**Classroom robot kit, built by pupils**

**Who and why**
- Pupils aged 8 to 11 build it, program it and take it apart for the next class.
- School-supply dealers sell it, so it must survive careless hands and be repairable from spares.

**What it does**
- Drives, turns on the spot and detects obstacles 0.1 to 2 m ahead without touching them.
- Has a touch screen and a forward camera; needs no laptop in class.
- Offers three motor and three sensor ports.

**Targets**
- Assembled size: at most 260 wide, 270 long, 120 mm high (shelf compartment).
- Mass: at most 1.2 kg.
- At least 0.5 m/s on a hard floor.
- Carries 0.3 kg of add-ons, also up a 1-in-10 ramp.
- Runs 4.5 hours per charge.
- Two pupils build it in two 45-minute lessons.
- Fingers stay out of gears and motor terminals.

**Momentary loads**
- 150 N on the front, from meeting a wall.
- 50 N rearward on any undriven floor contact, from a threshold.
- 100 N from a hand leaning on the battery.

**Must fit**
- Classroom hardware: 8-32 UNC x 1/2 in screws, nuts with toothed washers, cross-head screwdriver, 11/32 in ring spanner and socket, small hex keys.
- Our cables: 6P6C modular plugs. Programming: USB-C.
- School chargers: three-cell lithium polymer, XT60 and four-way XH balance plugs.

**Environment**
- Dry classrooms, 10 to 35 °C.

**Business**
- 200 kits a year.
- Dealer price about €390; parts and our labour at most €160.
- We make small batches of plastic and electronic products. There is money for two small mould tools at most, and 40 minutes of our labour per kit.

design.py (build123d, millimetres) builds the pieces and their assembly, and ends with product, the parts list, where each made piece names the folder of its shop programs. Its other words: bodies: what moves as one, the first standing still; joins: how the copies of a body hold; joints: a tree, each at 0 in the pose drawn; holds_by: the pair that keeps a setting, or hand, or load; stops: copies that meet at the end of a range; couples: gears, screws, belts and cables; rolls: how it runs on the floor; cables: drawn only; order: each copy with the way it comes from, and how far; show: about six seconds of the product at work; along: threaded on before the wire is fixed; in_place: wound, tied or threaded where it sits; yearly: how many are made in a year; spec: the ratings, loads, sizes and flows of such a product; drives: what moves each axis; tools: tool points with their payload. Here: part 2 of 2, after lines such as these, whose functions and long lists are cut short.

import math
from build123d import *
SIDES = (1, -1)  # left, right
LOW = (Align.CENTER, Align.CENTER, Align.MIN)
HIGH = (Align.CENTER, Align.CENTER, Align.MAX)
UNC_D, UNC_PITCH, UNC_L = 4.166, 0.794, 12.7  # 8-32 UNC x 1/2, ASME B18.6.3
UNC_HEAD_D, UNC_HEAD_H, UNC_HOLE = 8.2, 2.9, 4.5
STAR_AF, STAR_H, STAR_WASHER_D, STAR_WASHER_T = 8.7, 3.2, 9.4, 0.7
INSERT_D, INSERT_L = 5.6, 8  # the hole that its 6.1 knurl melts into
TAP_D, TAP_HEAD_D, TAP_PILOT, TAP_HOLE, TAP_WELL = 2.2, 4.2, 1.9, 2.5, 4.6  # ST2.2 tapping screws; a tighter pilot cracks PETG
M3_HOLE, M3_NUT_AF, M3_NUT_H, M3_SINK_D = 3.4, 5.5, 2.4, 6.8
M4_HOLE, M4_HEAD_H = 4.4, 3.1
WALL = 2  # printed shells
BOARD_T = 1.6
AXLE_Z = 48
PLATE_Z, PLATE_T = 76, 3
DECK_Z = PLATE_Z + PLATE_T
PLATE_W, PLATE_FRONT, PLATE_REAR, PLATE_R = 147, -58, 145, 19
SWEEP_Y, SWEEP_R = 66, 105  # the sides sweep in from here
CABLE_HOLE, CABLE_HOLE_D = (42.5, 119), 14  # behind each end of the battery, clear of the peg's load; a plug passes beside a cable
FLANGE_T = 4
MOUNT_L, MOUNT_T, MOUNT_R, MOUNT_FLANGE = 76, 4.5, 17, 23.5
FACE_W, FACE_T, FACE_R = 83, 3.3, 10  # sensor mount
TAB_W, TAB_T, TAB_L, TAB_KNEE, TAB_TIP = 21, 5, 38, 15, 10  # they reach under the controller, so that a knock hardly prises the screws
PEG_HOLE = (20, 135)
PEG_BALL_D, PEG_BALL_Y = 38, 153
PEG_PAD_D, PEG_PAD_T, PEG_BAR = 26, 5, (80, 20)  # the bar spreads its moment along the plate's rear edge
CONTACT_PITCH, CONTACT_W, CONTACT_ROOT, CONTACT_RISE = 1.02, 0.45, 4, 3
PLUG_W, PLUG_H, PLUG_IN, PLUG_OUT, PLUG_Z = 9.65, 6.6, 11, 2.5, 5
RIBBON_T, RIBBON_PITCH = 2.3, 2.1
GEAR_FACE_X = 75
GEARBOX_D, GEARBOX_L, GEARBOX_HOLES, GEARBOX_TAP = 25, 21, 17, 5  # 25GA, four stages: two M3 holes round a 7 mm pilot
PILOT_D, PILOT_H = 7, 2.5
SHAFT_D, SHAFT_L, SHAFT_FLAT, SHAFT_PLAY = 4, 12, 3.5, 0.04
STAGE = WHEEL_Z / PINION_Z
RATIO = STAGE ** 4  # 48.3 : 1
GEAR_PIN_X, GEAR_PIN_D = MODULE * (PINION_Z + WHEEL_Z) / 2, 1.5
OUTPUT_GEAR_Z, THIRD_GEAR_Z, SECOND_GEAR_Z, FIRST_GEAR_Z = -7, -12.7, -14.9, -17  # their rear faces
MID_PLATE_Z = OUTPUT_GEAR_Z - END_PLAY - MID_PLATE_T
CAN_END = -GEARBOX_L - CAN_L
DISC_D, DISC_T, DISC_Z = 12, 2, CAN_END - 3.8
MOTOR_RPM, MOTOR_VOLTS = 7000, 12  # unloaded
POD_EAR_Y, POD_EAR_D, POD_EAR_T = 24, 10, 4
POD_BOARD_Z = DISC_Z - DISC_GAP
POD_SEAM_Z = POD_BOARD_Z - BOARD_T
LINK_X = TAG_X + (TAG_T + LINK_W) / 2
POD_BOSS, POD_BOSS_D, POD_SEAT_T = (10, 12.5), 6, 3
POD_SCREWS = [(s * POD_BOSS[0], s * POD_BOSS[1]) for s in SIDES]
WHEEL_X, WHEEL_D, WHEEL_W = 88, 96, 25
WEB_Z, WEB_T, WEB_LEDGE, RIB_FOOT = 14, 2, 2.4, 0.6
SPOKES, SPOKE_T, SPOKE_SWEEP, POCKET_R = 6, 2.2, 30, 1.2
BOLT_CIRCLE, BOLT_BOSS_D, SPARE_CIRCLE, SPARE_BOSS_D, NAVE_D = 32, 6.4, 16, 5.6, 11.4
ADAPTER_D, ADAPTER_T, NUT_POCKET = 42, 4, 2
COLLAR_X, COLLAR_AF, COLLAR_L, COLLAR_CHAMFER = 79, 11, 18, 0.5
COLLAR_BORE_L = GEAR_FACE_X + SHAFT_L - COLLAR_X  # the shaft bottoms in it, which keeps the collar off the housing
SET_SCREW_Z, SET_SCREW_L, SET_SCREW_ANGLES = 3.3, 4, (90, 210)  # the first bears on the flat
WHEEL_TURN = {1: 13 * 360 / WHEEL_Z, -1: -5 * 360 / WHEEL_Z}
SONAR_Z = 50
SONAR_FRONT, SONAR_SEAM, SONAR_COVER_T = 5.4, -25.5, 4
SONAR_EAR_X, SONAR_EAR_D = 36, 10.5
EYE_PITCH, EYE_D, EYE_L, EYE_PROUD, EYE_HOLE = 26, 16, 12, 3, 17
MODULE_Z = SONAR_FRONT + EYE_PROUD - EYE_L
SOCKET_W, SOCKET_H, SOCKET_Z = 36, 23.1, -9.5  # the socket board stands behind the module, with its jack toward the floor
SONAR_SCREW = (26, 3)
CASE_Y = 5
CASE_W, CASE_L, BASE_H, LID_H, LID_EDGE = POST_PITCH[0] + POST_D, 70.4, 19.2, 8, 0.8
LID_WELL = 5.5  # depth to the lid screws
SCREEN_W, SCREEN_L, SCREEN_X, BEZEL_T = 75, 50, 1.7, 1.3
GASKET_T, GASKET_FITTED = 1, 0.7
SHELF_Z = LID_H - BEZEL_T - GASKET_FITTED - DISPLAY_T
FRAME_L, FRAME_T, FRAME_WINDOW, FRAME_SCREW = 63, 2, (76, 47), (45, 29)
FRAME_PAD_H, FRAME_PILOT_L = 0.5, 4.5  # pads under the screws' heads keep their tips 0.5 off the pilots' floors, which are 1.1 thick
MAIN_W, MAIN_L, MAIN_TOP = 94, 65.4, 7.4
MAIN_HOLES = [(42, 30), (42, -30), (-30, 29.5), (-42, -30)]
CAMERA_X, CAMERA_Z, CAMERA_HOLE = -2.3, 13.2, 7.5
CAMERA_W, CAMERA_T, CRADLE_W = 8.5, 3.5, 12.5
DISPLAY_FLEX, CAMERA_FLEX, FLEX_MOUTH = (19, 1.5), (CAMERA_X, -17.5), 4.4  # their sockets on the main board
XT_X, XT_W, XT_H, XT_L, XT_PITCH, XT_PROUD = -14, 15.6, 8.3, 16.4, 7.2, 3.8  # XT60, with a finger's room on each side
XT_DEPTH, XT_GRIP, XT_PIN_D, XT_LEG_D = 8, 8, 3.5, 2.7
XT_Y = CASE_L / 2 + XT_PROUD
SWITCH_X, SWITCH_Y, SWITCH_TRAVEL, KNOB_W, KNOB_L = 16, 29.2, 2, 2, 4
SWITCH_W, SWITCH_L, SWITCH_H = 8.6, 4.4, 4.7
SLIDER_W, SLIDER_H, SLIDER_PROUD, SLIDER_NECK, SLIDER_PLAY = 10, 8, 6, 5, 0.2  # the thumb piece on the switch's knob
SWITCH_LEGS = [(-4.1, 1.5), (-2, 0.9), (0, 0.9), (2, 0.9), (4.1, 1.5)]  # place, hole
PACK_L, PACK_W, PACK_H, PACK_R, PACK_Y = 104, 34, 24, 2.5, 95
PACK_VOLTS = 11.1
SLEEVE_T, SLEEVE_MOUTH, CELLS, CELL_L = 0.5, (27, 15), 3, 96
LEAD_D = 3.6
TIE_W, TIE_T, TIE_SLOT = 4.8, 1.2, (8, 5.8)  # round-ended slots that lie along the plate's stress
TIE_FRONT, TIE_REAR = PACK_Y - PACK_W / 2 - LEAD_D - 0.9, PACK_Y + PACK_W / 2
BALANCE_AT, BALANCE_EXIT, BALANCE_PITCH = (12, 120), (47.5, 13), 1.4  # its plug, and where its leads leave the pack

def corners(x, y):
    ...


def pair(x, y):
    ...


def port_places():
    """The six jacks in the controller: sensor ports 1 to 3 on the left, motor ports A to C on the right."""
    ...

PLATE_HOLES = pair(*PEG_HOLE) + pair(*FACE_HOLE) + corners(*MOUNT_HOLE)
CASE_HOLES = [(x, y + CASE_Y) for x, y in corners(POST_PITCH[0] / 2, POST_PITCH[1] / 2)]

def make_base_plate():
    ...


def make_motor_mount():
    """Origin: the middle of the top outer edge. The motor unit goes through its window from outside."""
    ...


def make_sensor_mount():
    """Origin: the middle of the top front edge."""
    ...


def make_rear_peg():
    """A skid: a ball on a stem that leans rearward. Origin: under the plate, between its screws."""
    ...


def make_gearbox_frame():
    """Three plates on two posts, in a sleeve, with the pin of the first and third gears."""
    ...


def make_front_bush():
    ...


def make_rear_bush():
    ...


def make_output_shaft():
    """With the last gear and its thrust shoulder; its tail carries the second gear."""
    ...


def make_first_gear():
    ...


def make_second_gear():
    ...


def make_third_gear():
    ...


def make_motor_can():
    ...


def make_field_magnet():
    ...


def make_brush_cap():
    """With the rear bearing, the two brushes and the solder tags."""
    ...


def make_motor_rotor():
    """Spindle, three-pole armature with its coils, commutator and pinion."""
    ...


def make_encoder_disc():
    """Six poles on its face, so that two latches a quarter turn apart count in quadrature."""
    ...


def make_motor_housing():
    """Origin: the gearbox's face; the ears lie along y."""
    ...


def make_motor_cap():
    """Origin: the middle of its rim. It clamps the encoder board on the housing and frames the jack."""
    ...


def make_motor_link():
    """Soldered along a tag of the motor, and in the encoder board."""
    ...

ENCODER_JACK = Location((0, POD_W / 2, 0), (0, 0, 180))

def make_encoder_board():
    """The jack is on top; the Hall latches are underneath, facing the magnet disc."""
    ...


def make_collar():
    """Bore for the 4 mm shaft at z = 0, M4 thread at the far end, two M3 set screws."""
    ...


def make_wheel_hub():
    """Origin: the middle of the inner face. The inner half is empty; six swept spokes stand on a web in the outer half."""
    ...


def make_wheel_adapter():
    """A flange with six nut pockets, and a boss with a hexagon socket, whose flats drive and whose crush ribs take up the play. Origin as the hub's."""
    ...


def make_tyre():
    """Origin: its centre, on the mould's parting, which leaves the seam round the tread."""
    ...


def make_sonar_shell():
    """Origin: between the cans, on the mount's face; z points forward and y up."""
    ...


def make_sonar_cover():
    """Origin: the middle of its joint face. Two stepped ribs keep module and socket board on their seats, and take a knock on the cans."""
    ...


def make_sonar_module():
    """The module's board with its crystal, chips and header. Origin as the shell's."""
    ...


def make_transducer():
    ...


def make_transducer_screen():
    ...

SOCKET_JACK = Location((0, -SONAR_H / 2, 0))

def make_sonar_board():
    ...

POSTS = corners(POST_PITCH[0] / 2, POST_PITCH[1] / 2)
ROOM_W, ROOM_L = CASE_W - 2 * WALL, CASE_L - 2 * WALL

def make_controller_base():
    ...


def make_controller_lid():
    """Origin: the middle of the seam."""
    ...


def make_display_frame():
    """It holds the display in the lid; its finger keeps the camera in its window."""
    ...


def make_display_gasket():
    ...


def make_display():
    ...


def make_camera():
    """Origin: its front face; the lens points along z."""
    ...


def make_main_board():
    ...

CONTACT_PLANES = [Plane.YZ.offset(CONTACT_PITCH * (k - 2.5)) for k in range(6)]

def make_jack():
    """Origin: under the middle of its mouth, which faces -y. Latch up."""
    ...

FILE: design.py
def make_plug():
    """As it sits in the jack."""
    top, root = PLUG_Z + PLUG_H / 2, PLUG_IN - 0.5
    rise = lambda y: top + 0.5 + 0.135 * (root - y)
    with BuildPart() as plug:
        with Locations((0, -PLUG_OUT, PLUG_Z)):
            Box(PLUG_W, PLUG_IN + PLUG_OUT, PLUG_H, align=(Align.CENTER, Align.MIN, Align.CENTER))
        for width, end in ((6, 1.55), (3.2, -5.5)):  # the latch and its lever
            with BuildSketch(Plane.YZ):
                Polygon((root, top - 0.3), (root, rise(root)), (end, rise(end)), (end, rise(end) - 0.7), (root - 1, rise(root - 1) - 0.7), align=None)
            extrude(amount=width / 2, both=True)
        with BuildSketch(*CONTACT_PLANES):  # the slots in which the contacts meet its blades
            Polygon((CONTACT_ROOT, top - PLUG_H), (PLUG_IN, top - PLUG_H), (PLUG_IN, top - PLUG_H + CONTACT_RISE), align=None)
        extrude(amount=CONTACT_W / 2 + 0.08, both=True, mode=Mode.SUBTRACT)
    return plug.part


def xt_outline(inset):
    """The keyed XT60 section, standing on y = 0."""
    with BuildSketch() as outline:
        with Locations((0, XT_H / 2)):
            Rectangle(XT_W - 2 * inset, XT_H - 2 * inset)
        chamfer(outline.vertices().group_by(Axis.X)[0], 2.4 - 0.6 * inset)
    return outline.sketch


def make_battery_socket():
    """XT60PW-M. Origin: under the middle of its mouth, which faces +y."""
    outside, inside = xt_outline(0), xt_outline(1)
    with BuildPart() as socket:
        extrude(Plane.XZ * outside, XT_L + 2)
        extrude(Plane.XZ * inside, XT_DEPTH, mode=Mode.SUBTRACT)
        with Locations(*[(x, -XT_DEPTH, XT_H / 2) for x, _ in pair(XT_PITCH / 2, 0)]):
            Cylinder(XT_PIN_D / 2, XT_DEPTH - 1, rotation=(-90, 0, 0), align=LOW)
        with Locations(*pair(XT_PITCH / 2, -XT_L)):
            Cylinder(XT_LEG_D / 2 - 0.1, BOARD_T + 1.5, align=HIGH)
    return socket.part


def make_battery_plug():
    """XT60-F, as it sits in the socket."""
    outside, nose = xt_outline(0), xt_outline(1.05)
    with BuildPart() as plug:
        extrude(Plane.XZ * outside, -XT_GRIP)
        extrude(Plane.XZ * nose, XT_DEPTH - 0.2)
        with Locations(*[(x, -XT_DEPTH, XT_H / 2) for x, _ in pair(XT_PITCH / 2, 0)]):
            Cylinder(XT_PIN_D / 2, XT_DEPTH - 0.5, rotation=(-90, 0, 0), align=LOW, mode=Mode.SUBTRACT)
    return plug.part


def make_power_switch():
    """Right-angle slide switch; its knob's slot faces +y."""
    with BuildPart() as switch:
        Box(SWITCH_W, SWITCH_L, SWITCH_H, align=LOW)
        with Locations((0, SWITCH_L / 2, SWITCH_H / 2)):
            Box(KNOB_W + SWITCH_TRAVEL, SWITCH_L, KNOB_W + 0.1, mode=Mode.SUBTRACT)
        for x, hole in SWITCH_LEGS:
            with Locations((x, 0)):
                Box(0.4, hole - 0.3, BOARD_T + 1.2, align=HIGH)
    return switch.part


def make_switch_knob():
    """The switch's moving part. Origin as the switch's."""
    with BuildPart() as knob:
        with Locations((0, 0, SWITCH_H / 2)):
            Box(KNOB_W, SWITCH_L / 2 + KNOB_L, KNOB_W, align=(Align.CENTER, Align.MIN, Align.CENTER))
    return knob.part


def make_switch_slider():
    """A ribbed thumb piece that forks over the knob and is captive in the rear wall. Origin: on the wall's outer face, level with the board."""
    behind, outward = SWITCH_Y + SWITCH_L / 2 + SLIDER_PLAY - CASE_L / 2, (Align.CENTER, Align.MIN)
    with BuildPart() as slider:
        with BuildSketch():
            with Locations((0, behind)):
                Rectangle(SLIDER_W, -behind - WALL - SLIDER_PLAY, align=outward)
                Rectangle(SLIDER_NECK, SLIDER_PROUD, align=outward)
            with Locations((0, SLIDER_PLAY)):
                RectangleRounded(SLIDER_W, SLIDER_PROUD - SLIDER_PLAY, 1, align=outward)
            with Locations((0, SLIDER_PROUD)):
                with GridLocations(SLIDER_W / 4, 0, 3, 1):
                    Circle(0.6, mode=Mode.SUBTRACT)
        extrude(amount=SLIDER_H)
        with BuildSketch(Plane.XZ.offset(-behind)):  # the fork, with its lead-in
            jaw, depth = KNOB_W / 2, (SWITCH_H + KNOB_W) / 2
            Polygon((-jaw - 0.4, 0), (jaw + 0.4, 0), (jaw, 0.6), (jaw, depth), (-jaw, depth), (-jaw, 0.6), align=None)
        extrude(amount=-KNOB_L, mode=Mode.SUBTRACT)
    return slider.part


# ================================================================ battery
def make_battery_sleeve():
    """Shrunk round the cells, and open where the leads come out."""
    with BuildPart(mode=Mode.PRIVATE) as room:
        with Locations((0, 0, SLEEVE_T)):
            Box(PACK_L - 2 * SLEEVE_T, PACK_W - 2 * SLEEVE_T, PACK_H - 2 * SLEEVE_T, align=LOW)
        fillet(room.edges(), PACK_R - SLEEVE_T)
    with BuildPart() as sleeve:
        Box(PACK_L, PACK_W, PACK_H, align=LOW)
        fillet(sleeve.edges(), PACK_R)
        with BuildSketch(Plane.YZ):
            with Locations((0, PACK_H / 2)):
                SlotOverall(*SLEEVE_MOUTH)
        extrude(amount=PACK_L, mode=Mode.SUBTRACT)
        with Locations((BALANCE_EXIT[0], PACK_W / 2, BALANCE_EXIT[1])):
            Box(3, 4 * SLEEVE_T, 5 * BALANCE_PITCH, mode=Mode.SUBTRACT)
        add(room.part, mode=Mode.SUBTRACT)
    return sleeve.part


def make_battery_cells():
    """Three pouch cells, taped into a stack. Origin as the sleeve's."""
    height = (PACK_H - 2 * SLEEVE_T) / CELLS
    with BuildPart() as cell:
        Box(CELL_L, PACK_W - 2 * SLEEVE_T, height, align=(Align.MIN, Align.CENTER, Align.MIN))
        fillet(cell.edges(), PACK_R)
    with BuildPart() as stack:
        with Locations(*[(SLEEVE_T - PACK_L / 2, 0, SLEEVE_T + k * height) for k in range(CELLS)]):
            add(cell.part)
    return stack.part


def make_battery_tab_board():
    """Joins the cells' tabs in series and carries their protection, behind an insulating card. Origin as the sleeve's."""
    start, end = SLEEVE_T + CELL_L - PACK_L / 2, PACK_L / 2 - SLEEVE_T
    with BuildPart() as board:
        with Locations((end, 0, PACK_H / 2)):
            Box(2 * BOARD_T, PACK_W - 2 * PACK_R, PACK_H - 2 * PACK_R, align=(Align.MAX, Align.CENTER, Align.CENTER))
        with Locations(*[((start + end) / 2, y, PACK_H / 2 + k * (PACK_H - 2 * SLEEVE_T) / CELLS) for y in (-7, 7) for k in (-1, 0, 1)]):
            Box(end - start, 6, 0.3)
    return board.part


def make_balance_plug():
    """JST XH, four ways."""
    with BuildPart() as plug:
        Box(7.5, 10.7, 4.1, align=LOW)
        with Locations(*[(0, y, 4.1) for y in (-3.75, 3.75)]):
            Box(6, 0.8, 0.7, align=LOW)
        with Locations(*[(-3.75, 2.5 * (k - 1.5), 2) for k in range(4)]):
            Box(4, 1.2, 1.2, mode=Mode.SUBTRACT)
    return plug.part


def make_zip_tie():
    """Round the battery and its leads, and through the plate; the head and its thumb latch lie under the plate. Origin: on the floor."""
    top, knee = DECK_Z + PACK_H, DECK_Z + PACK_H - 5
    with BuildPart() as tie:
        with BuildSketch(Plane.YZ) as band:
            with BuildSketch(mode=Mode.PRIVATE) as loop:
                Polygon((TIE_FRONT, PLATE_Z), (TIE_REAR, PLATE_Z), (TIE_REAR, top), (PACK_Y - PACK_W / 2 + 0.5, top), (TIE_FRONT, knee), align=None)
                fillet([v for v in loop.vertices() if v.Y > DECK_Z], PACK_R)
                fillet([v for v in loop.vertices() if v.Y < DECK_Z], 0.5)
            offset(loop.sketch, TIE_T)
            add(loop.sketch, mode=Mode.SUBTRACT)
        extrude(amount=TIE_W / 2, both=True)
        with Locations((0, TIE_REAR - 6, PLATE_Z)):
            Box(TIE_W + 2.5, 9, 4.5, align=HIGH)
            Box(TIE_W, TIE_T, 8, align=HIGH)
    return tie.part


# ================================================================ fasteners
def pan_screw(d, length, head_d, head_h, point=0.0):
    """A cross-recessed pan head screw; origin under its head."""
    rim, chamfer_l = 0.45 * head_h, point or 0.12 * d
    with BuildPart() as screw:
        with BuildSketch(Plane.XZ):
            with BuildLine():
                Polyline((0, head_h), (0, -length), (0.2 if point else d / 2 - chamfer_l, -length), (d / 2, chamfer_l - length), (d / 2, 0), (head_d / 2, 0), (head_d / 2, rim))
                ThreePointArc((head_d / 2, rim), (0.38 * head_d, 0.83 * head_h), (0.2 * head_d, head_h))
                Line((0.2 * head_d, head_h), (0, head_h))
            make_face()
        revolve(axis=Axis.Z)
        for plane in (Plane.XZ, Plane.YZ):
            with BuildSketch(plane):
                Polygon((-0.29 * head_d, head_h), (-0.08 * head_d, 0.25 * head_h), (0.08 * head_d, 0.25 * head_h), (0.29 * head_d, head_h), align=None)
            extrude(amount=0.06 * head_d, both=True, mode=Mode.SUBTRACT)
    return screw.part


def make_kit_screw():
    return pan_screw(UNC_D, UNC_L, UNC_HEAD_D, UNC_HEAD_H)


def make_wheel_screw():
    return pan_screw(4, 20, 8, M4_HEAD_H)


def make_adapter_screw():
    return pan_screw(3, 16, 5.6, 2.4)


def make_long_tapping_screw():
    return pan_screw(TAP_D, 9.5, TAP_HEAD_D, 1.8, point=1.7)


def make_short_tapping_screw():
    return pan_screw(TAP_D, 6.5, TAP_HEAD_D, 1.8, point=1.7)


def make_motor_screw():
    with BuildPart() as screw:
        Cone(1.5, 3.36, 1.86, align=HIGH)
        Cylinder(1.5, 6, align=HIGH)
        with BuildSketch():
            RegularPolygon(1, 6, major_radius=False)
        extrude(amount=-1.3, mode=Mode.SUBTRACT)
    return screw.part


def make_set_screw():
    with BuildPart() as screw:
        Cylinder(1.5, SET_SCREW_L, align=HIGH)
        chamfer(screw.edges().sort_by(Axis.Z)[0], 0.36)
        with BuildSketch():
            RegularPolygon(0.75, 6, major_radius=False)
        extrude(amount=-1.5, mode=Mode.SUBTRACT)
    return screw.part


def hex_nut(d, flats, height):
    corner = flats / math.sqrt(3)
    with BuildPart() as nut:
        with BuildSketch():
            RegularPolygon(flats / 2, 6, major_radius=False, rotation=30)
        extrude(amount=height)
        with BuildSketch(Plane.XZ):
            edge = flats / 2 - 0.05
            drop = (corner + 0.1 - edge) * math.tan(math.radians(30))
            Polygon((d / 2, 0), (edge, 0), (corner + 0.1, drop), (corner + 0.1, height - drop), (edge, height), (d / 2, height), align=None)
        revolve(axis=Axis.Z, mode=Mode.INTERSECT)
    return nut.part


def make_adapter_nut():
    return hex_nut(3, M3_NUT_AF, M3_NUT_H)


def make_star_nut():
    """A nut with a captive toothed washer, which stands on z = 0."""
    hexagon = hex_nut(UNC_D, STAR_AF, STAR_H)
    with BuildPart() as nut:
        with BuildSketch():
            Circle(STAR_WASHER_D / 2)
            Circle(UNC_D / 2, mode=Mode.SUBTRACT)
            with PolarLocations(STAR_WASHER_D / 2, 10):
                Rectangle(1.6, 1.1, mode=Mode.SUBTRACT)
        extrude(amount=STAR_WASHER_T)
        with Locations((0, 0, STAR_WASHER_T)):
            add(hexagon)
    return nut.part


def make_insert():
    with BuildPart() as insert:
        Cylinder(INSERT_D / 2, INSERT_L, align=LOW)
        chamfer(insert.edges().sort_by(Axis.Z)[-1], 0.3)
        Hole(UNC_D / 2)
    return insert.part


# ================================================================ places
FLIP = Rot(180, 0, 0)
MOTORS = [Location((s * GEAR_FACE_X, 0, AXLE_Z), (0, 90 * s, 0)) for s in SIDES]  # the right unit is turned over: both jacks face the rear
SHAFTS = [motor * Rot(0, 0, WHEEL_TURN[s]) for motor, s in zip(MOTORS, SIDES)]
COLLARS = [shaft * Pos(0, 0, COLLAR_X - GEAR_FACE_X) for shaft in SHAFTS]
WHEELS = [shaft * Pos(0, 0, WHEEL_X - GEAR_FACE_X) for shaft in SHAFTS]
BOLTS = [wheel * Rot(0, 0, k * 360 / SPOKES) * Pos(BOLT_CIRCLE / 2, 0) for wheel in WHEELS for k in range(SPOKES)]
SET_SCREWS = [collar * Rot(0, 0, angle) * Pos(seat + SET_SCREW_L, 0, SET_SCREW_Z) * Rot(0, 90, 0)
              for collar in COLLARS for angle, seat in zip(SET_SCREW_ANGLES, (SHAFT_FLAT - SHAFT_D / 2, (SHAFT_D - SHAFT_PLAY) / 2))]
ENCODERS = [motor * Pos(0, 0, POD_BOARD_Z) * Rot(0, 180, 0) for motor in MOTORS]
SONAR = Location((0, PLATE_FRONT, SONAR_Z), (90, 0, 0))
SONAR_BOARD = SONAR * Pos(0, 0, SOCKET_Z) * Rot(0, 180, 0)
CASE = Pos(0, CASE_Y, DECK_Z)
LID = CASE * Pos(0, 0, BASE_H)
MAIN = CASE * Pos(0, 0, MAIN_TOP)
KNOB = MAIN * Pos(SWITCH_X + SWITCH_TRAVEL / 2, SWITCH_Y)  # switched on
PACK = Pos(0, PACK_Y, DECK_Z)
JACKS = [MAIN * place for place in port_places()] + [board * Pos(0, 0, BOARD_T) * ENCODER_JACK for board in ENCODERS] + [SONAR_BOARD * Pos(0, 0, BOARD_T) * SOCKET_JACK]
PLUGGED = (0, 4, 5, 6, 7, 8)  # sensor port 1, motor ports B and C, both motors, the sonar
MOTOR_EARS = [motor * Pos(0, s * POD_EAR_Y, PILOT_H) for motor in MOTORS for s in SIDES]
SONAR_EARS = [SONAR * Pos(x, y, SONAR_FRONT) for x, y in pair(SONAR_EAR_X, 0)]
BOLTED = ([(Pos(x, y, DECK_Z), PLATE_T + t) for (x, y), t in zip(PLATE_HOLES, 2 * [PEG_PAD_T] + 2 * [TAB_T] + 4 * [FLANGE_T])]
          + [(ear * Rot(0, 0, 90), SONAR_FRONT + FACE_T) for ear in SONAR_EARS]
          + [(ear * Rot(0, 0, 90), POD_EAR_T + MOUNT_T) for ear in MOTOR_EARS])  # each screw's place and what it clamps

if __name__ == "__main__":
    kit_screw, star_nut, insert = make_kit_screw(), make_star_nut(), make_insert()
    long_screw, short_screw, motor_screw, set_screw = make_long_tapping_screw(), make_short_tapping_screw(), make_motor_screw(), make_set_screw()
    wheel_screw, adapter_screw, adapter_nut = make_wheel_screw(), make_adapter_screw(), make_adapter_nut()
    mount, housing, cap, encoder_board = make_motor_mount(), make_motor_housing(), make_motor_cap(), make_encoder_board()
    link = make_motor_link()
    gearbox, front_bush, rear_bush, output_shaft = make_gearbox_frame(), make_front_bush(), make_rear_bush(), make_output_shaft()
    first_gear, second_gear, third_gear = make_first_gear(), make_second_gear(), make_third_gear()
    can, magnet, brush_cap, rotor, disc = make_motor_can(), make_field_magnet(), make_brush_cap(), make_motor_rotor(), make_encoder_disc()
    collar, hub, adapter, tyre = make_collar(), make_wheel_hub(), make_wheel_adapter(), make_tyre()
    jack, plug, transducer, screen = make_jack(), make_plug(), make_transducer(), make_transducer_screen()
    assembly = Compound(children=[
        Pos(0, 0, PLATE_Z) * make_base_plate(),  # Base plate-1
        Pos(0, PEG_HOLE[1], PLATE_Z) * make_rear_peg(),  # Rear peg-1
        Pos(0, PLATE_FRONT, PLATE_Z) * make_sensor_mount(),  # Sensor mount-1
        *[Location((s * PLATE_W / 2, 0, PLATE_Z), (0, 0, 90 - 90 * s)) * mount for s in SIDES],  # Motor mount
        *[place * kit_screw for place, _ in BOLTED],  # Kit screw
        *[Pos(x, y, PLATE_Z) * FLIP * kit_screw for x, y in CASE_HOLES],  # Kit screw
        *[place * Pos(0, 0, -grip) * FLIP * star_nut for place, grip in BOLTED],  # Star nut
        *[motor * housing for motor in MOTORS],  # Motor housing
        *[motor * Pos(0, 0, POD_SEAM_Z) * cap for motor in MOTORS],  # Motor cap
        *[board * encoder_board for board in ENCODERS],  # Encoder board
        *[motor * gearbox for motor in MOTORS],  # Gearbox frame
        *[motor * front_bush for motor in MOTORS],  # Front bush
        *[motor * Pos(0, 0, MID_PLATE_Z) * rear_bush for motor in MOTORS],  # Rear bush
        *[shaft * output_shaft for shaft in SHAFTS],  # Output shaft
        *[motor * Pos(GEAR_PIN_X, 0, THIRD_GEAR_Z) * third_gear for motor in MOTORS],  # Third gear
        *[motor * Pos(0, 0, SECOND_GEAR_Z) * second_gear for motor in MOTORS],  # Second gear
        *[motor * Pos(GEAR_PIN_X, 0, FIRST_GEAR_Z) * first_gear for motor in MOTORS],  # First gear
        *[motor * can for motor in MOTORS],  # Motor can
        *[motor * Rot(0, 0, angle) * magnet for motor in MOTORS for angle in (25, 205)],  # Field magnet
        *[motor * brush_cap for motor in MOTORS],  # Brush cap
        *[motor * rotor for motor in MOTORS],  # Motor rotor
        *[motor * Pos(0, 0, DISC_Z) * disc for motor in MOTORS],  # Encoder disc
        *[motor * Pos(s * LINK_X, 0, CAN_END - 0.5) * link for motor in MOTORS for s in SIDES],  # Motor link
        *[motor * Pos(0, s * GEARBOX_HOLES / 2, PILOT_H - 0.04) * motor_screw for motor in MOTORS for s in SIDES],  # Motor screw
        *[place * collar for place in COLLARS],  # Collar
        *[place * set_screw for place in SET_SCREWS],  # Set screw
        *[wheel * hub for wheel in WHEELS],  # Wheel hub
        *[wheel * adapter for wheel in WHEELS],  # Wheel adapter
        *[wheel * Pos(0, 0, WHEEL_W / 2) * tyre for wheel in WHEELS],  # Tyre
        *[bolt * Pos(0, 0, WHEEL_W) * adapter_screw for bolt in BOLTS],  # Adapter screw
        *[bolt * Pos(0, 0, WEB_Z - ADAPTER_T + NUT_POCKET) * FLIP * adapter_nut for bolt in BOLTS],  # Adapter nut
        *[wheel * Pos(0, 0, WHEEL_W - M4_HEAD_H) * wheel_screw for wheel in WHEELS],  # Wheel screw
        SONAR * make_sonar_shell(),  # Sonar shell-1
        SONAR * Pos(0, 0, SONAR_SEAM) * make_sonar_cover(),  # Sonar cover-1
        SONAR * make_sonar_module(),  # Sonar module-1
        *[SONAR * Pos(x, y, MODULE_Z) * transducer for x, y in pair(EYE_PITCH / 2, 0)],  # Transducer
        *[SONAR * Pos(x, y, MODULE_Z + EYE_L - 1.5) * screen for x, y in pair(EYE_PITCH / 2, 0)],  # Transducer screen
        SONAR_BOARD * make_sonar_board(),  # Sonar board-1
        CASE * make_controller_base(),  # Controller base-1
        LID * make_controller_lid(),  # Controller lid-1
        LID * Pos(0, 0, SHELF_Z - FRAME_T) * make_display_frame(),  # Display frame-1
        LID * Pos(0, 0, SHELF_Z) * make_display(),  # Display-1
        LID * Pos(0, 0, LID_H - BEZEL_T - GASKET_T) * make_display_gasket(),  # Display gasket-1
        CASE * Location((CAMERA_X, -ROOM_L / 2, CAMERA_Z), (90, 0, 0)) * make_camera(),  # Camera-1
        MAIN * Pos(0, 0, -BOARD_T) * make_main_board(),  # Main board-1
        MAIN * Pos(XT_X, XT_Y) * make_battery_socket(),  # Battery socket-1
        MAIN * Pos(SWITCH_X, SWITCH_Y) * make_power_switch(),  # Power switch-1
        KNOB * make_switch_knob(),  # Switch knob-1
        KNOB * Pos(0, CASE_L / 2 - SWITCH_Y) * make_switch_slider(),  # Switch slider-1
        *[CASE * Pos(x, y) * insert for x, y in POSTS],  # Insert
        *[place * jack for place in JACKS],  # Jack
        *[JACKS[k] * plug for k in PLUGGED],  # Plug
        *[LID * Pos(x, y, LID_H - LID_WELL) * long_screw for x, y in POSTS],  # Long tapping screw
        *[motor * Pos(x, y, POD_SEAM_Z - POD_SEAT_T) * FLIP * long_screw for motor in MOTORS for x, y in POD_SCREWS],  # Long tapping screw
        *[SONAR * Pos(x, y, SONAR_SEAM - WALL) * FLIP * long_screw for x, y in pair(*SONAR_SCREW)],  # Long tapping screw
        *[MAIN * Pos(x, y) * short_screw for x, y in MAIN_HOLES],  # Short tapping screw
        *[LID * Pos(x, y, SHELF_Z - FRAME_T - FRAME_PAD_H) * FLIP * short_screw for x, y in corners(*FRAME_SCREW)],  # Short tapping screw
        PACK * make_battery_sleeve(),  # Battery sleeve-1
        PACK * make_battery_cells(),  # Battery cells-1
        PACK * make_battery_tab_board(),  # Battery tab board-1
        MAIN * Pos(XT_X, XT_Y) * make_battery_plug(),  # Battery plug-1
        Location((*BALANCE_AT, DECK_Z), (0, 0, 180)) * make_balance_plug(),  # Balance plug-1
        Location() * make_zip_tie(),  # Zip tie-1
    ])

# ================================================================ wiring
def point(place, x=0.0, y=0.0, z=0.0):
    return (place * Pos(x, y, z)).position


def wire(d, finish, points, first, last):
    """A cable through the points; it leaves the first along `first` and reaches the last along `last`."""
    points = [Vector(p) for p in points]
    legs = [b - a for a, b in zip(points, points[1:])]
    ways = [Vector(first), *(a / a.length ** 2 + b / b.length ** 2 for a, b in zip(legs, legs[1:])), Vector(last)]
    return {"d": d, "finish": finish, "through": [["chassis", [round(v, 2) for v in p], [round(v, 3) for v in w.normalized()]] for p, w in zip(points, ways)]}


def flat_cable(start, way, end):
    """A six-core flat cable from jack to jack, pin 1 to pin 1. way: each point with the side on which core 6 lies."""
    out = lambda k: point(JACKS[k], y=-1) - point(JACKS[k])
    tail = lambda k: (point(JACKS[k], y=-PLUG_OUT, z=PLUG_Z), point(JACKS[k], x=-1) - point(JACKS[k]))
    stations = [tail(start), *((Vector(p), Vector(side).normalized()) for p, side in way), tail(end)]
    return [wire(RIBBON_T, "#b9b9c0 plastic", [p + side * (k * RIBBON_PITCH) for p, side in stations], out(start), -out(end)) for k in (-1, 0, 1)]


UP, DOWN, FRONT, REAR = (0, 0, 1), (0, 0, -1), (0, -1, 0), (0, 1, 0)
HOLE_X, HOLE_Y, HOLE_Z = *CABLE_HOLE, PLATE_Z + PLATE_T / 2
LEFT_MOTOR_CABLE = flat_cable(4, [
    ((-66, 2.5, 91), (-0.3, 0.7, 1)), ((-73.5, 16, 90), UP), ((-71.5, 41, 88), UP), ((-63.5, 73, 86), UP), ((-59, 97, 85.5), UP), ((-57, 111, 88), (0.2, 0, 1)),
    ((-50.5, 118, 85.5), (0.3, 0.9, 0.6)), ((-HOLE_X - 2.5, HOLE_Y, HOLE_Z), REAR), ((-40, 113, 62), (-0.7, 0.7, 0)), ((-22, 92, 56), (-1, 0.5, 0)), ((3, 58, 52), (-1, -0.3, 0.3)),
    ((9.5, 36, 48.5), (-0.3, 0, 1))], 6)
RIGHT_MOTOR_CABLE = flat_cable(5, [
    ((-65, 19, 92), (-0.3, 0.7, 1)), ((-69.5, 30, 93.5), UP), ((-67, 52, 95), UP), ((-63.5, 76, 94), UP), ((-59.5, 98, 93.5), UP), ((-55, 113, 95.5), (0.1, 0.2, 1)),
    ((-45, 118.5, 91), (0.3, 1, 0.3)), ((2 - HOLE_X, HOLE_Y, HOLE_Z), REAR), ((-33, 118, 58), (-0.7, 0.7, 0)), ((-25, 98, 47), (-1, 0.2, 0)), ((-13, 58, 45.5), (-1, 0, -0.6)),
    ((-10, 36, 47.5), (-0.2, 0, -1))], 7)
SONAR_CABLE = flat_cable(0, [
    ((64, -7, 91.4), (0.4, -0.6, 0.6)), ((68.5, 4, 91), (0.4, -0.1, 1)), ((66.5, 23, 89.5), (0.2, 0, 1)), ((61, 50, 86.5), (0.3, 0, 1)), ((56, 80, 83.5), UP),
    ((58, 101.5, 83.5), UP), ((56, 112, 86.5), (-0.1, 0.1, 1)), ((49, 118.5, 85), (-0.3, 0.9, 0.6)), ((HOLE_X, HOLE_Y, HOLE_Z), REAR), ((38.5, 113, 62), (-0.7, 0.7, 0)),
    ((28, 90, 50), (-1, 0.3, 0)), ((16, 52, 35), (-1, 0.3, 0)), ((5, 16, 29.5), (-1, 0.2, 0)), ((0, -18, 27), (-1, 0, 0)), ((0, -34, 24.2), (-1, 0, 0))], 8)
PACK_END, XT_BACK, XT_Z = PACK_L / 2 - SLEEVE_T, CASE_Y + XT_Y + XT_GRIP, DECK_Z + MAIN_TOP + XT_H / 2
XT_MINUS, XT_PLUS, LEAD_Y = XT_X - XT_PITCH / 2, XT_X + XT_PITCH / 2, TIE_FRONT + LEAD_D / 2 + 0.7
BATTERY_LEADS = [
    wire(LEAD_D, "black rubber", [(PACK_END, 104, 95.5), (59.5, 92.5, 97.5), (56.5, 79.5, 96.5), (43, 71.5, 95.5), (22, 73, 96), (0, LEAD_Y, 96.8), (-8, LEAD_Y - 1, 97),
                                  (XT_MINUS - 0.5, 64, 94), (XT_MINUS, XT_BACK, XT_Z)], (1, -0.4, 0.1), FRONT),
    wire(LEAD_D, "#d8281c plastic", [(PACK_END, 104.5, 90.5), (61.5, 93, 91), (58.5, 79, 91.5), (44, 71, 91.5), (22, 72.5, 92), (7, LEAD_Y - 1.5, 92.7), (0, LEAD_Y + 0.2, 93),
                                     (-9, 72, 92.3), (XT_PLUS - 1.5, 66, 91.5), (XT_PLUS, XT_BACK, XT_Z)], (1, -0.4, 0), FRONT)]
BALANCE_LEADS = [
    wire(1.2, f"{colour} plastic", [point(PACK, BALANCE_EXIT[0] + 0.8, PACK_W / 2 - PACK_R, BALANCE_EXIT[1] + BALANCE_PITCH * k), (43.5, 116.5, 92 + BALANCE_PITCH * k),
                                    (34, 119.5 + 1.4 * k, 90 + k), (24, BALANCE_AT[1] + 2.5 * k, 82.5), (BALANCE_AT[0] + 3.75, BALANCE_AT[1] + 2.5 * k, DECK_Z + 2)], (-0.2, 1, 0), (-1, 0, 0))
    for k, colour in zip((-1.5, -0.5, 0.5, 1.5), ("black", "blue", "yellow", "red"))]
DISPLAY_SOCKET = MAIN * Pos(*DISPLAY_FLEX)
CAMERA_SOCKET = MAIN * Pos(*CAMERA_FLEX)

FLEX_TAILS = [  # the display's is plugged in with the lid held beside the base, the camera's before the board goes in
    wire(0.3, "orange plastic", [point(LID, DISPLAY_FLEX[0], -20, SHELF_Z), point(DISPLAY_SOCKET, y=-10, z=11), point(DISPLAY_SOCKET, y=16, z=11), point(DISPLAY_SOCKET, y=21, z=7),
                                 point(DISPLAY_SOCKET, y=16, z=3.2), point(DISPLAY_SOCKET, y=FLEX_MOUTH, z=1)], (0, 1, -0.6), FRONT),
    wire(0.3, "orange plastic", [point(CASE, CAMERA_X, CAMERA_T - ROOM_L / 2, CAMERA_Z - 4), point(CAMERA_SOCKET, y=-9.4, z=4.8), point(CAMERA_SOCKET, y=-7.2, z=2.8),
                                 point(CAMERA_SOCKET, y=-FLEX_MOUTH, z=1)], (0, 0.4, 1), REAR)]


# ================================================================ the product
def copies(name, *numbers):
    return [f"{name}-{n}" for n in numbers]


def own(name, side, count=1):
    """The copies of a piece on the left (1) or right (2) drive."""
    return copies(name, *range(count * (side - 1) + 1, count * side + 1))


def thread(male, d, pitch, start, end):
    return {"male": male, "d": d, "pitch": pitch, "from": list(start), "to": list(end)}


def made(folder, material, finish):
    return {"folder": folder, "material": material, "finish": finish}


def part_of(unit, material, finish, grams, **more):
    return {"bought": unit, "material": material, "finish": finish, "grams": grams, **more}


def put(names, way=None, travel=30):
    return {"put": names if isinstance(names, list) else [names], **({"from": list(way), "travel": travel} if way else {})}


WHITE, BLACK = "white plastic", "#1c1c1e plastic"
GEARMOTOR = "DC gear motor 25GA-370 12 V 3 W, 48:1, 145 rpm, 1.5 A stall, with encoder magnet"
BATTERY = "lithium polymer battery 3S 11.1 V 2200 mAh with protection board and thermistor"
SONAR_UNIT = "ultrasonic sensor HC-SR04 5 V 15 mA, straight header"
SWITCH = "slide switch OS102011MA1Q 12 V 0.1 A, with detent"
LOCKED = "with nylon locking patch DIN 267-28"
WHEEL_SPEED = 6 * MOTOR_RPM * PACK_VOLTS / MOTOR_VOLTS / RATIO  # degrees a second, unloaded
DRIVE_SIDES = ((1, "left", 1), (2, "right", -1))


def gearmotor_parts(n):
    single = ("Gearbox frame", "Front bush", "Rear bush", "Output shaft", "Third gear", "Second gear", "First gear", "Motor can", "Brush cap", "Motor rotor", "Encoder disc")
    return [f"{name}-{n}" for name in single] + own("Field magnet", n, 2)


def drive_steps(n, side, s):
    out, inward, ears = (s, 0, 0), (-s, 0, 0), (9 + 2 * n, 10 + 2 * n)
    return {"group": f"{side} drive", "steps": [
        put(f"Motor housing-{n}"),
        {"group": f"{side} motor", "steps": [put(gearmotor_parts(n)), put(own("Motor link", n, 2), inward, 6)]},
        put(f"@{side} motor", inward, 75), put(own("Motor screw", n, 2), out, 10),
        {"group": f"{side} encoder", "steps": [put(f"Encoder board-{n}"), put(f"Jack-{6 + n}", inward, 6)]}, put(f"@{side} encoder", inward, 10),
        put(f"Motor cap-{n}", inward, 16), put(copies("Long tapping screw", 3 + 2 * n, 4 + 2 * n), inward, 24),
        put(f"Collar-{n}", out, 12),
        *[put(name, tuple(point(place, z=1) - point(place)), 8) for name, place in zip(own("Set screw", n, 2), SET_SCREWS[2 * n - 2:])],
        put(f"Motor mount-{n}", inward, 80), put(copies("Kit screw", *ears), out, 16), put(copies("Star nut", *ears), inward, 6),
        put(f"Plug-{3 + n}", REAR, 14)]}


def wheel_steps(n, side, s):
    return {"group": f"{side} wheel unit", "steps": [
        put(f"Wheel hub-{n}"), {"put": [f"Tyre-{n}"], "in_place": "poured"},
        put(f"Wheel adapter-{n}", (-s, 0, 0), 20),
        put(own("Adapter nut", n, SPOKES), (-s, 0, 0), 16), put(own("Adapter screw", n, SPOKES), (s, 0, 0), 20)]}


def hinge(name, s, y=0.0, z=0.0):
    return {"name": name, "type": "hinge", "on": "chassis", "moves": name, "at": [s * GEAR_FACE_X, y, AXLE_Z + z], "axis": [1, 0, 0]}


def gear_train(n, side):
    """From the wheel back to the rotor: each joint with the copy that carries its teeth."""
    return [(f"{side} wheel", f"Output shaft-{n}"), *((f"{side} {stage.lower()} gear", f"{stage} gear-{n}") for stage in ("Third", "Second", "First")),
            (f"{side} rotor", f"Motor rotor-{n}")]


product = {
    "name": "Two-wheeled classroom robot kit",
    "yearly": 200,
    "pieces": {
        "Base plate": made("base_plate", "PC", BLACK),
        "Rear peg": made("rear_peg", "PETG", BLACK),
        "Sensor mount": made("sensor_mount", "PETG", BLACK),
        "Motor mount": made("motor_mount", "PETG", BLACK),
        "Motor housing": made("motor_housing", "PETG", WHITE),
        "Motor cap": made("motor_cap", "PETG", WHITE),
        "Encoder board": made("encoder_board", "FR4", "green plastic"),
        "Collar": {**made("collar", "brass C360", "nickel"), "threads": [
            thread(False, 4, 0.7, (0, 0, COLLAR_L), (0, 0, COLLAR_BORE_L)),
            *[thread(False, 3, 0.5, *[tuple(Vector(r, 0, SET_SCREW_Z).rotate(Axis.Z, a)) for r in (COLLAR_AF / 2, SHAFT_D / 2)]) for a in SET_SCREW_ANGLES]]},
        "Wheel hub": made("wheel_hub", "ABS", WHITE),
        "Wheel adapter": made("wheel_adapter", "PETG", WHITE),
        "Tyre": made("tyre", "TPU", "black rubber"),
        "Sonar shell": made("sonar_shell", "PETG", WHITE),
        "Sonar cover": made("sonar_cover", "PETG", WHITE),
        "Sonar board": made("sonar_board", "FR4", "green plastic"),
        "Controller base": made("controller_base", "PETG", WHITE),
        "Controller lid": made("controller_lid", "PETG", WHITE),
        "Display frame": made("display_frame", "PETG", WHITE),
        "Switch slider": made("switch_slider", "PETG", WHITE),
        "Display gasket": made("display_gasket", "foam", "black foam"),
        "Main board": made("main_board", "FR4", "green plastic"),
        "Gearbox frame": part_of(GEARMOTOR, "steel", "zinc steel", 30, threads=[thread(False, 3, 0.5, (0, s * GEARBOX_HOLES / 2, 0), (0, s * GEARBOX_HOLES / 2, -GEARBOX_TAP)) for s in SIDES]),
        "Front bush": part_of(GEARMOTOR, "sintered bronze", "bronze", 0.9),
        "Rear bush": part_of(GEARMOTOR, "sintered bronze", "bronze", 0.4),
        "Output shaft": part_of(GEARMOTOR, "hardened steel", "steel", 3.8),
        "Third gear": part_of(GEARMOTOR, "hardened steel", "steel", 1.1),
        "Second gear": part_of(GEARMOTOR, "hardened steel", "steel", 0.9),
        "First gear": part_of(GEARMOTOR, "brass", "brass", 0.9),
        "Motor can": part_of(GEARMOTOR, "steel", "zinc steel", 17),
        "Field magnet": part_of(GEARMOTOR, "ferrite", "dark grey paint", 5.5),
        "Brush cap": part_of(GEARMOTOR, "PA6-GF30", "black plastic", 2),
        "Motor rotor": part_of(GEARMOTOR, "steel", "copper", 20),
        "Encoder disc": part_of(GEARMOTOR, "ferrite", "dark grey paint", 0.8),
        "Motor link": part_of("solder pin 0.64 square x 9, tinned, 3 A", "brass", "tin", 0.03),
        "Sonar module": part_of(SONAR_UNIT, "FR4", "blue paint", 4.5),
        "Transducer": part_of(SONAR_UNIT, "aluminium", "aluminium", 2),
        "Transducer screen": part_of(SONAR_UNIT, "PA6", "black plastic", 0.1),
        "Display": part_of("touch display 3.5 inch 480 x 320, 3.3 V 0.4 W, with flex tail", "glass", "#4a4a4c paint", 34),
        "Camera": part_of("camera module OV2640 2.8 V 0.14 W, 24 long with its flex tail", "PC", "black plastic", 1),
        "Jack": part_of("modular jack RJ12 6P6C, right angle, latch up, 1.5 A", "PBT-GF30", "#6e6e72 plastic", 2.6),
        "Plug": part_of("modular plug RJ12 6P6C", "PC", "clear", 1.1),
        "Battery socket": part_of("connector XT60PW-M 30 A", "PA6", "yellow plastic", 4),
        "Battery plug": part_of("connector XT60-F 30 A", "PA6", "yellow plastic", 3.5),
        "Power switch": part_of(SWITCH, "steel", "zinc steel", 0.55),
        "Switch knob": part_of(SWITCH, "PA6", "black plastic", 0.05),
        "Battery sleeve": part_of(BATTERY, "PVC", "#141416 plastic", 8),
        "Battery cells": part_of(BATTERY, "aluminium", "aluminium", 150),
        "Battery tab board": part_of(BATTERY, "FR4", "light grey paint", 4),
        "Balance plug": part_of("balance plug JST XH 4-way", "PA6", WHITE, 0.4),
        "Zip tie": part_of("releasable cable tie 4.8 x 200, nylon", "PA6", "#ecebe6 plastic", 1.2, flexible=True),
        "Kit screw": part_of("pan head screw 8-32 UNC x 1/2, cross recess", "steel", "zinc steel", 2.1, threads=[thread(True, UNC_D, UNC_PITCH, (0, 0, 0), (0, 0, -UNC_L))]),
        "Star nut": part_of("nut 8-32 UNC with captive toothed washer", "steel", "zinc steel", 1.5,
                            threads=[thread(False, UNC_D, UNC_PITCH, (0, 0, STAR_WASHER_T), (0, 0, STAR_WASHER_T + STAR_H))]),
        "Insert": part_of("heat-set insert 8-32 UNC x 8, knurled", "brass", "brass", 0.7, threads=[thread(False, UNC_D, UNC_PITCH, (0, 0, 0), (0, 0, INSERT_L))]),
        "Adapter nut": {"bought": "ISO4032 M3"},
        "Wheel screw": {"bought": f"ISO7045 M4x20 {LOCKED}"},
        "Adapter screw": {"bought": f"ISO7045 M3x16 {LOCKED}"},
        "Motor screw": {"bought": f"ISO10642 M3x6 {LOCKED}"},
        "Set screw": {"bought": f"ISO4026 M3x4 {LOCKED}"},
        "Long tapping screw": {"bought": "TAPPING 2.2x9.5"},
        "Short tapping screw": {"bought": "TAPPING 2.2x6.5"},
    },
    "bodies": {
        "chassis": ["Base plate-1"],
        "power slider": ["Switch knob-1", "Switch slider-1"],
        **{joint: [copy] for n, side, _ in DRIVE_SIDES for joint, copy in gear_train(n, side)[1:4]},
        **{f"{side} rotor": [f"Motor rotor-{n}", f"Encoder disc-{n}"] for n, side, _ in DRIVE_SIDES},
        **{f"{side} wheel": [f"{name}-{n}" for name in ("Output shaft", "Collar", "Wheel adapter", "Wheel hub", "Tyre", "Wheel screw")]
           + own("Set screw", n, 2) + own("Adapter screw", n, SPOKES) + own("Adapter nut", n, SPOKES) for n, side, _ in DRIVE_SIDES},
    },
    "joins": [
        *[[f"Tyre-{n}", f"Wheel hub-{n}", "overmould"] for n in (1, 2)],
        *[[link, f"{end}-{n}", "solder"] for n in (1, 2) for link in own("Motor link", n, 2) for end in ("Brush cap", "Encoder board")],
        *[[f"Jack-{k + 1}", board, "solder"] for k, board in enumerate(6 * ["Main board-1"] + ["Encoder board-1", "Encoder board-2", "Sonar board-1"])],
        *[[f"Plug-{n + 1}", f"Jack-{k + 1}", "snap"] for n, k in enumerate(PLUGGED)],
        *[[name, "Controller base-1", "press"] for name in copies("Insert", 1, 2, 3, 4)],  # pressed in hot: the plastic flows round the knurl
        ["Sonar module-1", "Sonar board-1", "solder"], ["Battery socket-1", "Main board-1", "solder"], ["Power switch-1", "Main board-1", "solder"],
        ["Battery plug-1", "Battery socket-1", "press"],  # held by its sprung pins, and pulled out by hand for charging
        ["Zip tie-1", "Battery sleeve-1", "tie"], ["Zip tie-1", "Base plate-1", "tie"],
        ["Balance plug-1", "Base plate-1", "rests"],  # it lies loose on the end of its leads
        ["Battery tab board-1", "Battery cells-1", "solder"],
    ],
    "joints": [joint for _, side, s in DRIVE_SIDES for joint in (
        hinge(f"{side} wheel", s), hinge(f"{side} third gear", s, z=-s * GEAR_PIN_X), hinge(f"{side} second gear", s),
        hinge(f"{side} first gear", s, z=-s * GEAR_PIN_X), hinge(f"{side} rotor", s))] + [
        {"name": "power", "type": "slide", "on": "chassis", "moves": "power slider", "at": list(point(KNOB, y=SWITCH_L / 2, z=SWITCH_H / 2)), "axis": [1, 0, 0],
         "range": [-SWITCH_TRAVEL, 0], "holds_by": ["Power switch-1", "Switch knob-1"]}],
    "stops": [{"joint": "power", "at": end, "between": ["Switch knob-1", "Power switch-1"]} for end in (-SWITCH_TRAVEL, 0)],
    "couples": [{"follows": fast, "drive": slow, "ratio": -STAGE, "between": [pinion, wheel]}
                for n, side, _ in DRIVE_SIDES for (slow, wheel), (fast, pinion) in zip(gear_train(n, side), gear_train(n, side)[1:])],
    # The bridges chop at 0.95 A, which is the peak torque: 330 MPa at the roots of the last gear's teeth. The rated torque takes 0.26 A.
    "drives": [{"joint": f"{side} wheel", "by": [f"Motor can-{n}", f"Motor rotor-{n}"], "rated": 0.1, "peak": 0.4, "speed": round(WHEEL_SPEED), "brake": False}
               for n, side, _ in DRIVE_SIDES],
    "tools": [{"on": "Base plate-1", "at": [0, SWEEP_Y, DECK_Z], "payload_kg": 0.3}],
    "rolls": {"along": list(FRONT), "wheels": [["left wheel", "Tyre-1"], ["right wheel", "Tyre-2"]]},
    # Rails: battery 11.1 V (12.6 V full) by the red and black leads and the XT60 to a 5 A fuse and the load switch, which the power switch works;
    #   switched 11.1 V, 5 A, to three bridges and two converters;
    #   5 V from the first converter, through a 0.5 A PTC to the sensor ports and a 0.2 A PTC to the motor ports' encoders;
    #   3.3 V, 0.8 A, from the second (2 A), which the battery or USB-C feeds through 3 A diodes, to both controllers and the display; 2.8 V and 1.2 V to the camera.
    # USB-C: a TVS array right behind the socket clamps both data lines and the bus's 5 V.
    # Ports: all six have ground on core 3, 5 V on core 4 and signals, behind 1k, on 5 and 6. Cores 1 and 2 carry the motor, and are open on sensors and their ports.
    # Left motor (1.5 A stall, limited to 0.95 A) and its encoder: bridge B, port B, left motor cable.
    # Right motor and its encoder: bridge C, port C, right motor cable.
    # Sonar: sensor port 1, sonar cable. Display and camera: their flex tails. The power switch cuts the drives and all ports; the bridges brake by shorting the winding,
    #   in pulses that the firmware keeps to a mean of 0.10 A.
    "cables": LEFT_MOTOR_CABLE + RIGHT_MOTOR_CABLE + SONAR_CABLE + BATTERY_LEADS + BALANCE_LEADS + FLEX_TAILS,
    "order": [
        put("Base plate-1"),
        put("Rear peg-1", DOWN), put(copies("Kit screw", 1, 2), UP, 16), put(copies("Star nut", 1, 2), DOWN, 7),
        put("Sensor mount-1", DOWN), put(copies("Kit screw", 3, 4), UP, 16), put(copies("Star nut", 3, 4), DOWN, 7),
        {"group": "sonar", "steps": [
            put("Sonar shell-1"),
            {"group": "sonar electronics", "steps": [
                put("Sonar board-1"), put("Jack-9", REAR, 6), put(["Sonar module-1"] + copies("Transducer", 1, 2) + copies("Transducer screen", 1, 2), FRONT, 8)]},
            put("@sonar electronics", REAR, 40), put("Sonar cover-1", REAR, 25), put(copies("Long tapping screw", 9, 10), REAR, 14)]},
        put("@sonar", FRONT, 40), put(copies("Kit screw", 9, 10), FRONT, 16), put(copies("Star nut", 9, 10), REAR, 6),
        *[step for n, side, s in DRIVE_SIDES for step in (drive_steps(n, side, s), put(f"@{side} drive", DOWN, 60))],
        put(copies("Kit screw", 5, 6, 7, 8), UP, 16), put(copies("Star nut", 5, 6, 7, 8), DOWN, 7),
        {"group": "controller", "steps": [
            put("Controller base-1"), put(copies("Insert", 1, 2, 3, 4), DOWN, 10),
            {"group": "main electronics", "steps": [put("Main board-1"), put(copies("Jack", *range(1, 7)) + ["Battery socket-1"], UP, 6),
                                                    put(["Power switch-1", "Switch knob-1"], UP, 6)]},
            put("@main electronics", UP, 20), put(copies("Short tapping screw", 1, 2, 3, 4), UP, 20), put("Switch slider-1", UP, 14),
            {"put": ["Camera-1"], "path": [[0, 2.5, 0], [0, 0, 12]]},  # it came in with the board, on its tail
            {"group": "screen", "steps": [
                put("Controller lid-1"), put("Display gasket-1", DOWN, 16), put("Display-1", DOWN, 16), put("Display frame-1", DOWN, 12),
                put(copies("Short tapping screw", 5, 6, 7, 8), DOWN, 10)]},
            put("@screen", UP, 12), put(copies("Long tapping screw", 1, 2, 3, 4), UP, 18)]},
        put("@controller", UP, 20), put(copies("Kit screw", 15, 16, 17, 18), DOWN, 16),
        put(["Battery sleeve-1", "Battery cells-1", "Battery tab board-1"], UP), put("Balance plug-1", UP, 10),
        {"put": ["Zip tie-1"], "in_place": "tied"},
        *[step for n, side, s in DRIVE_SIDES for step in (wheel_steps(n, side, s), put(f"@{side} wheel unit", (s, 0, 0), 20), put(f"Wheel screw-{n}", (s, 0, 0), 26))],
        put("Plug-1", (1, 0, 0), 14), put(copies("Plug", 2, 3), (-1, 0, 0), 14), put("Plug-6", DOWN, 14), put("Battery plug-1", REAR, 10),
    ],
    "show": [
        {"move": {"roll": 320}, "seconds": 2.2}, {"move": {"roll": 380}, "seconds": 1.2}, {"move": {"roll": 0}, "seconds": 2.6}],
    "spec": {"grams": 940, "volts": PACK_VOLTS, "watts": 5, "run_hours": 4.5,
             "loads": [  # all momentary: a wall met at full speed, the peg caught on a threshold, and a hand leaning on the battery
                 {"on": "Sonar shell-1", "newtons": 150, "way": list(REAR), "at": [0, PLATE_FRONT - SONAR_FRONT, SONAR_Z]},
                 {"on": "Rear peg-1", "newtons": 50, "way": list(REAR), "at": [0, PEG_BALL_Y - PEG_BALL_D / 2, PEG_BALL_D / 2]},
                 {"on": "Base plate-1", "newtons": 100, "way": list(DOWN), "at": [0, PACK_Y, DECK_Z]}]},
}
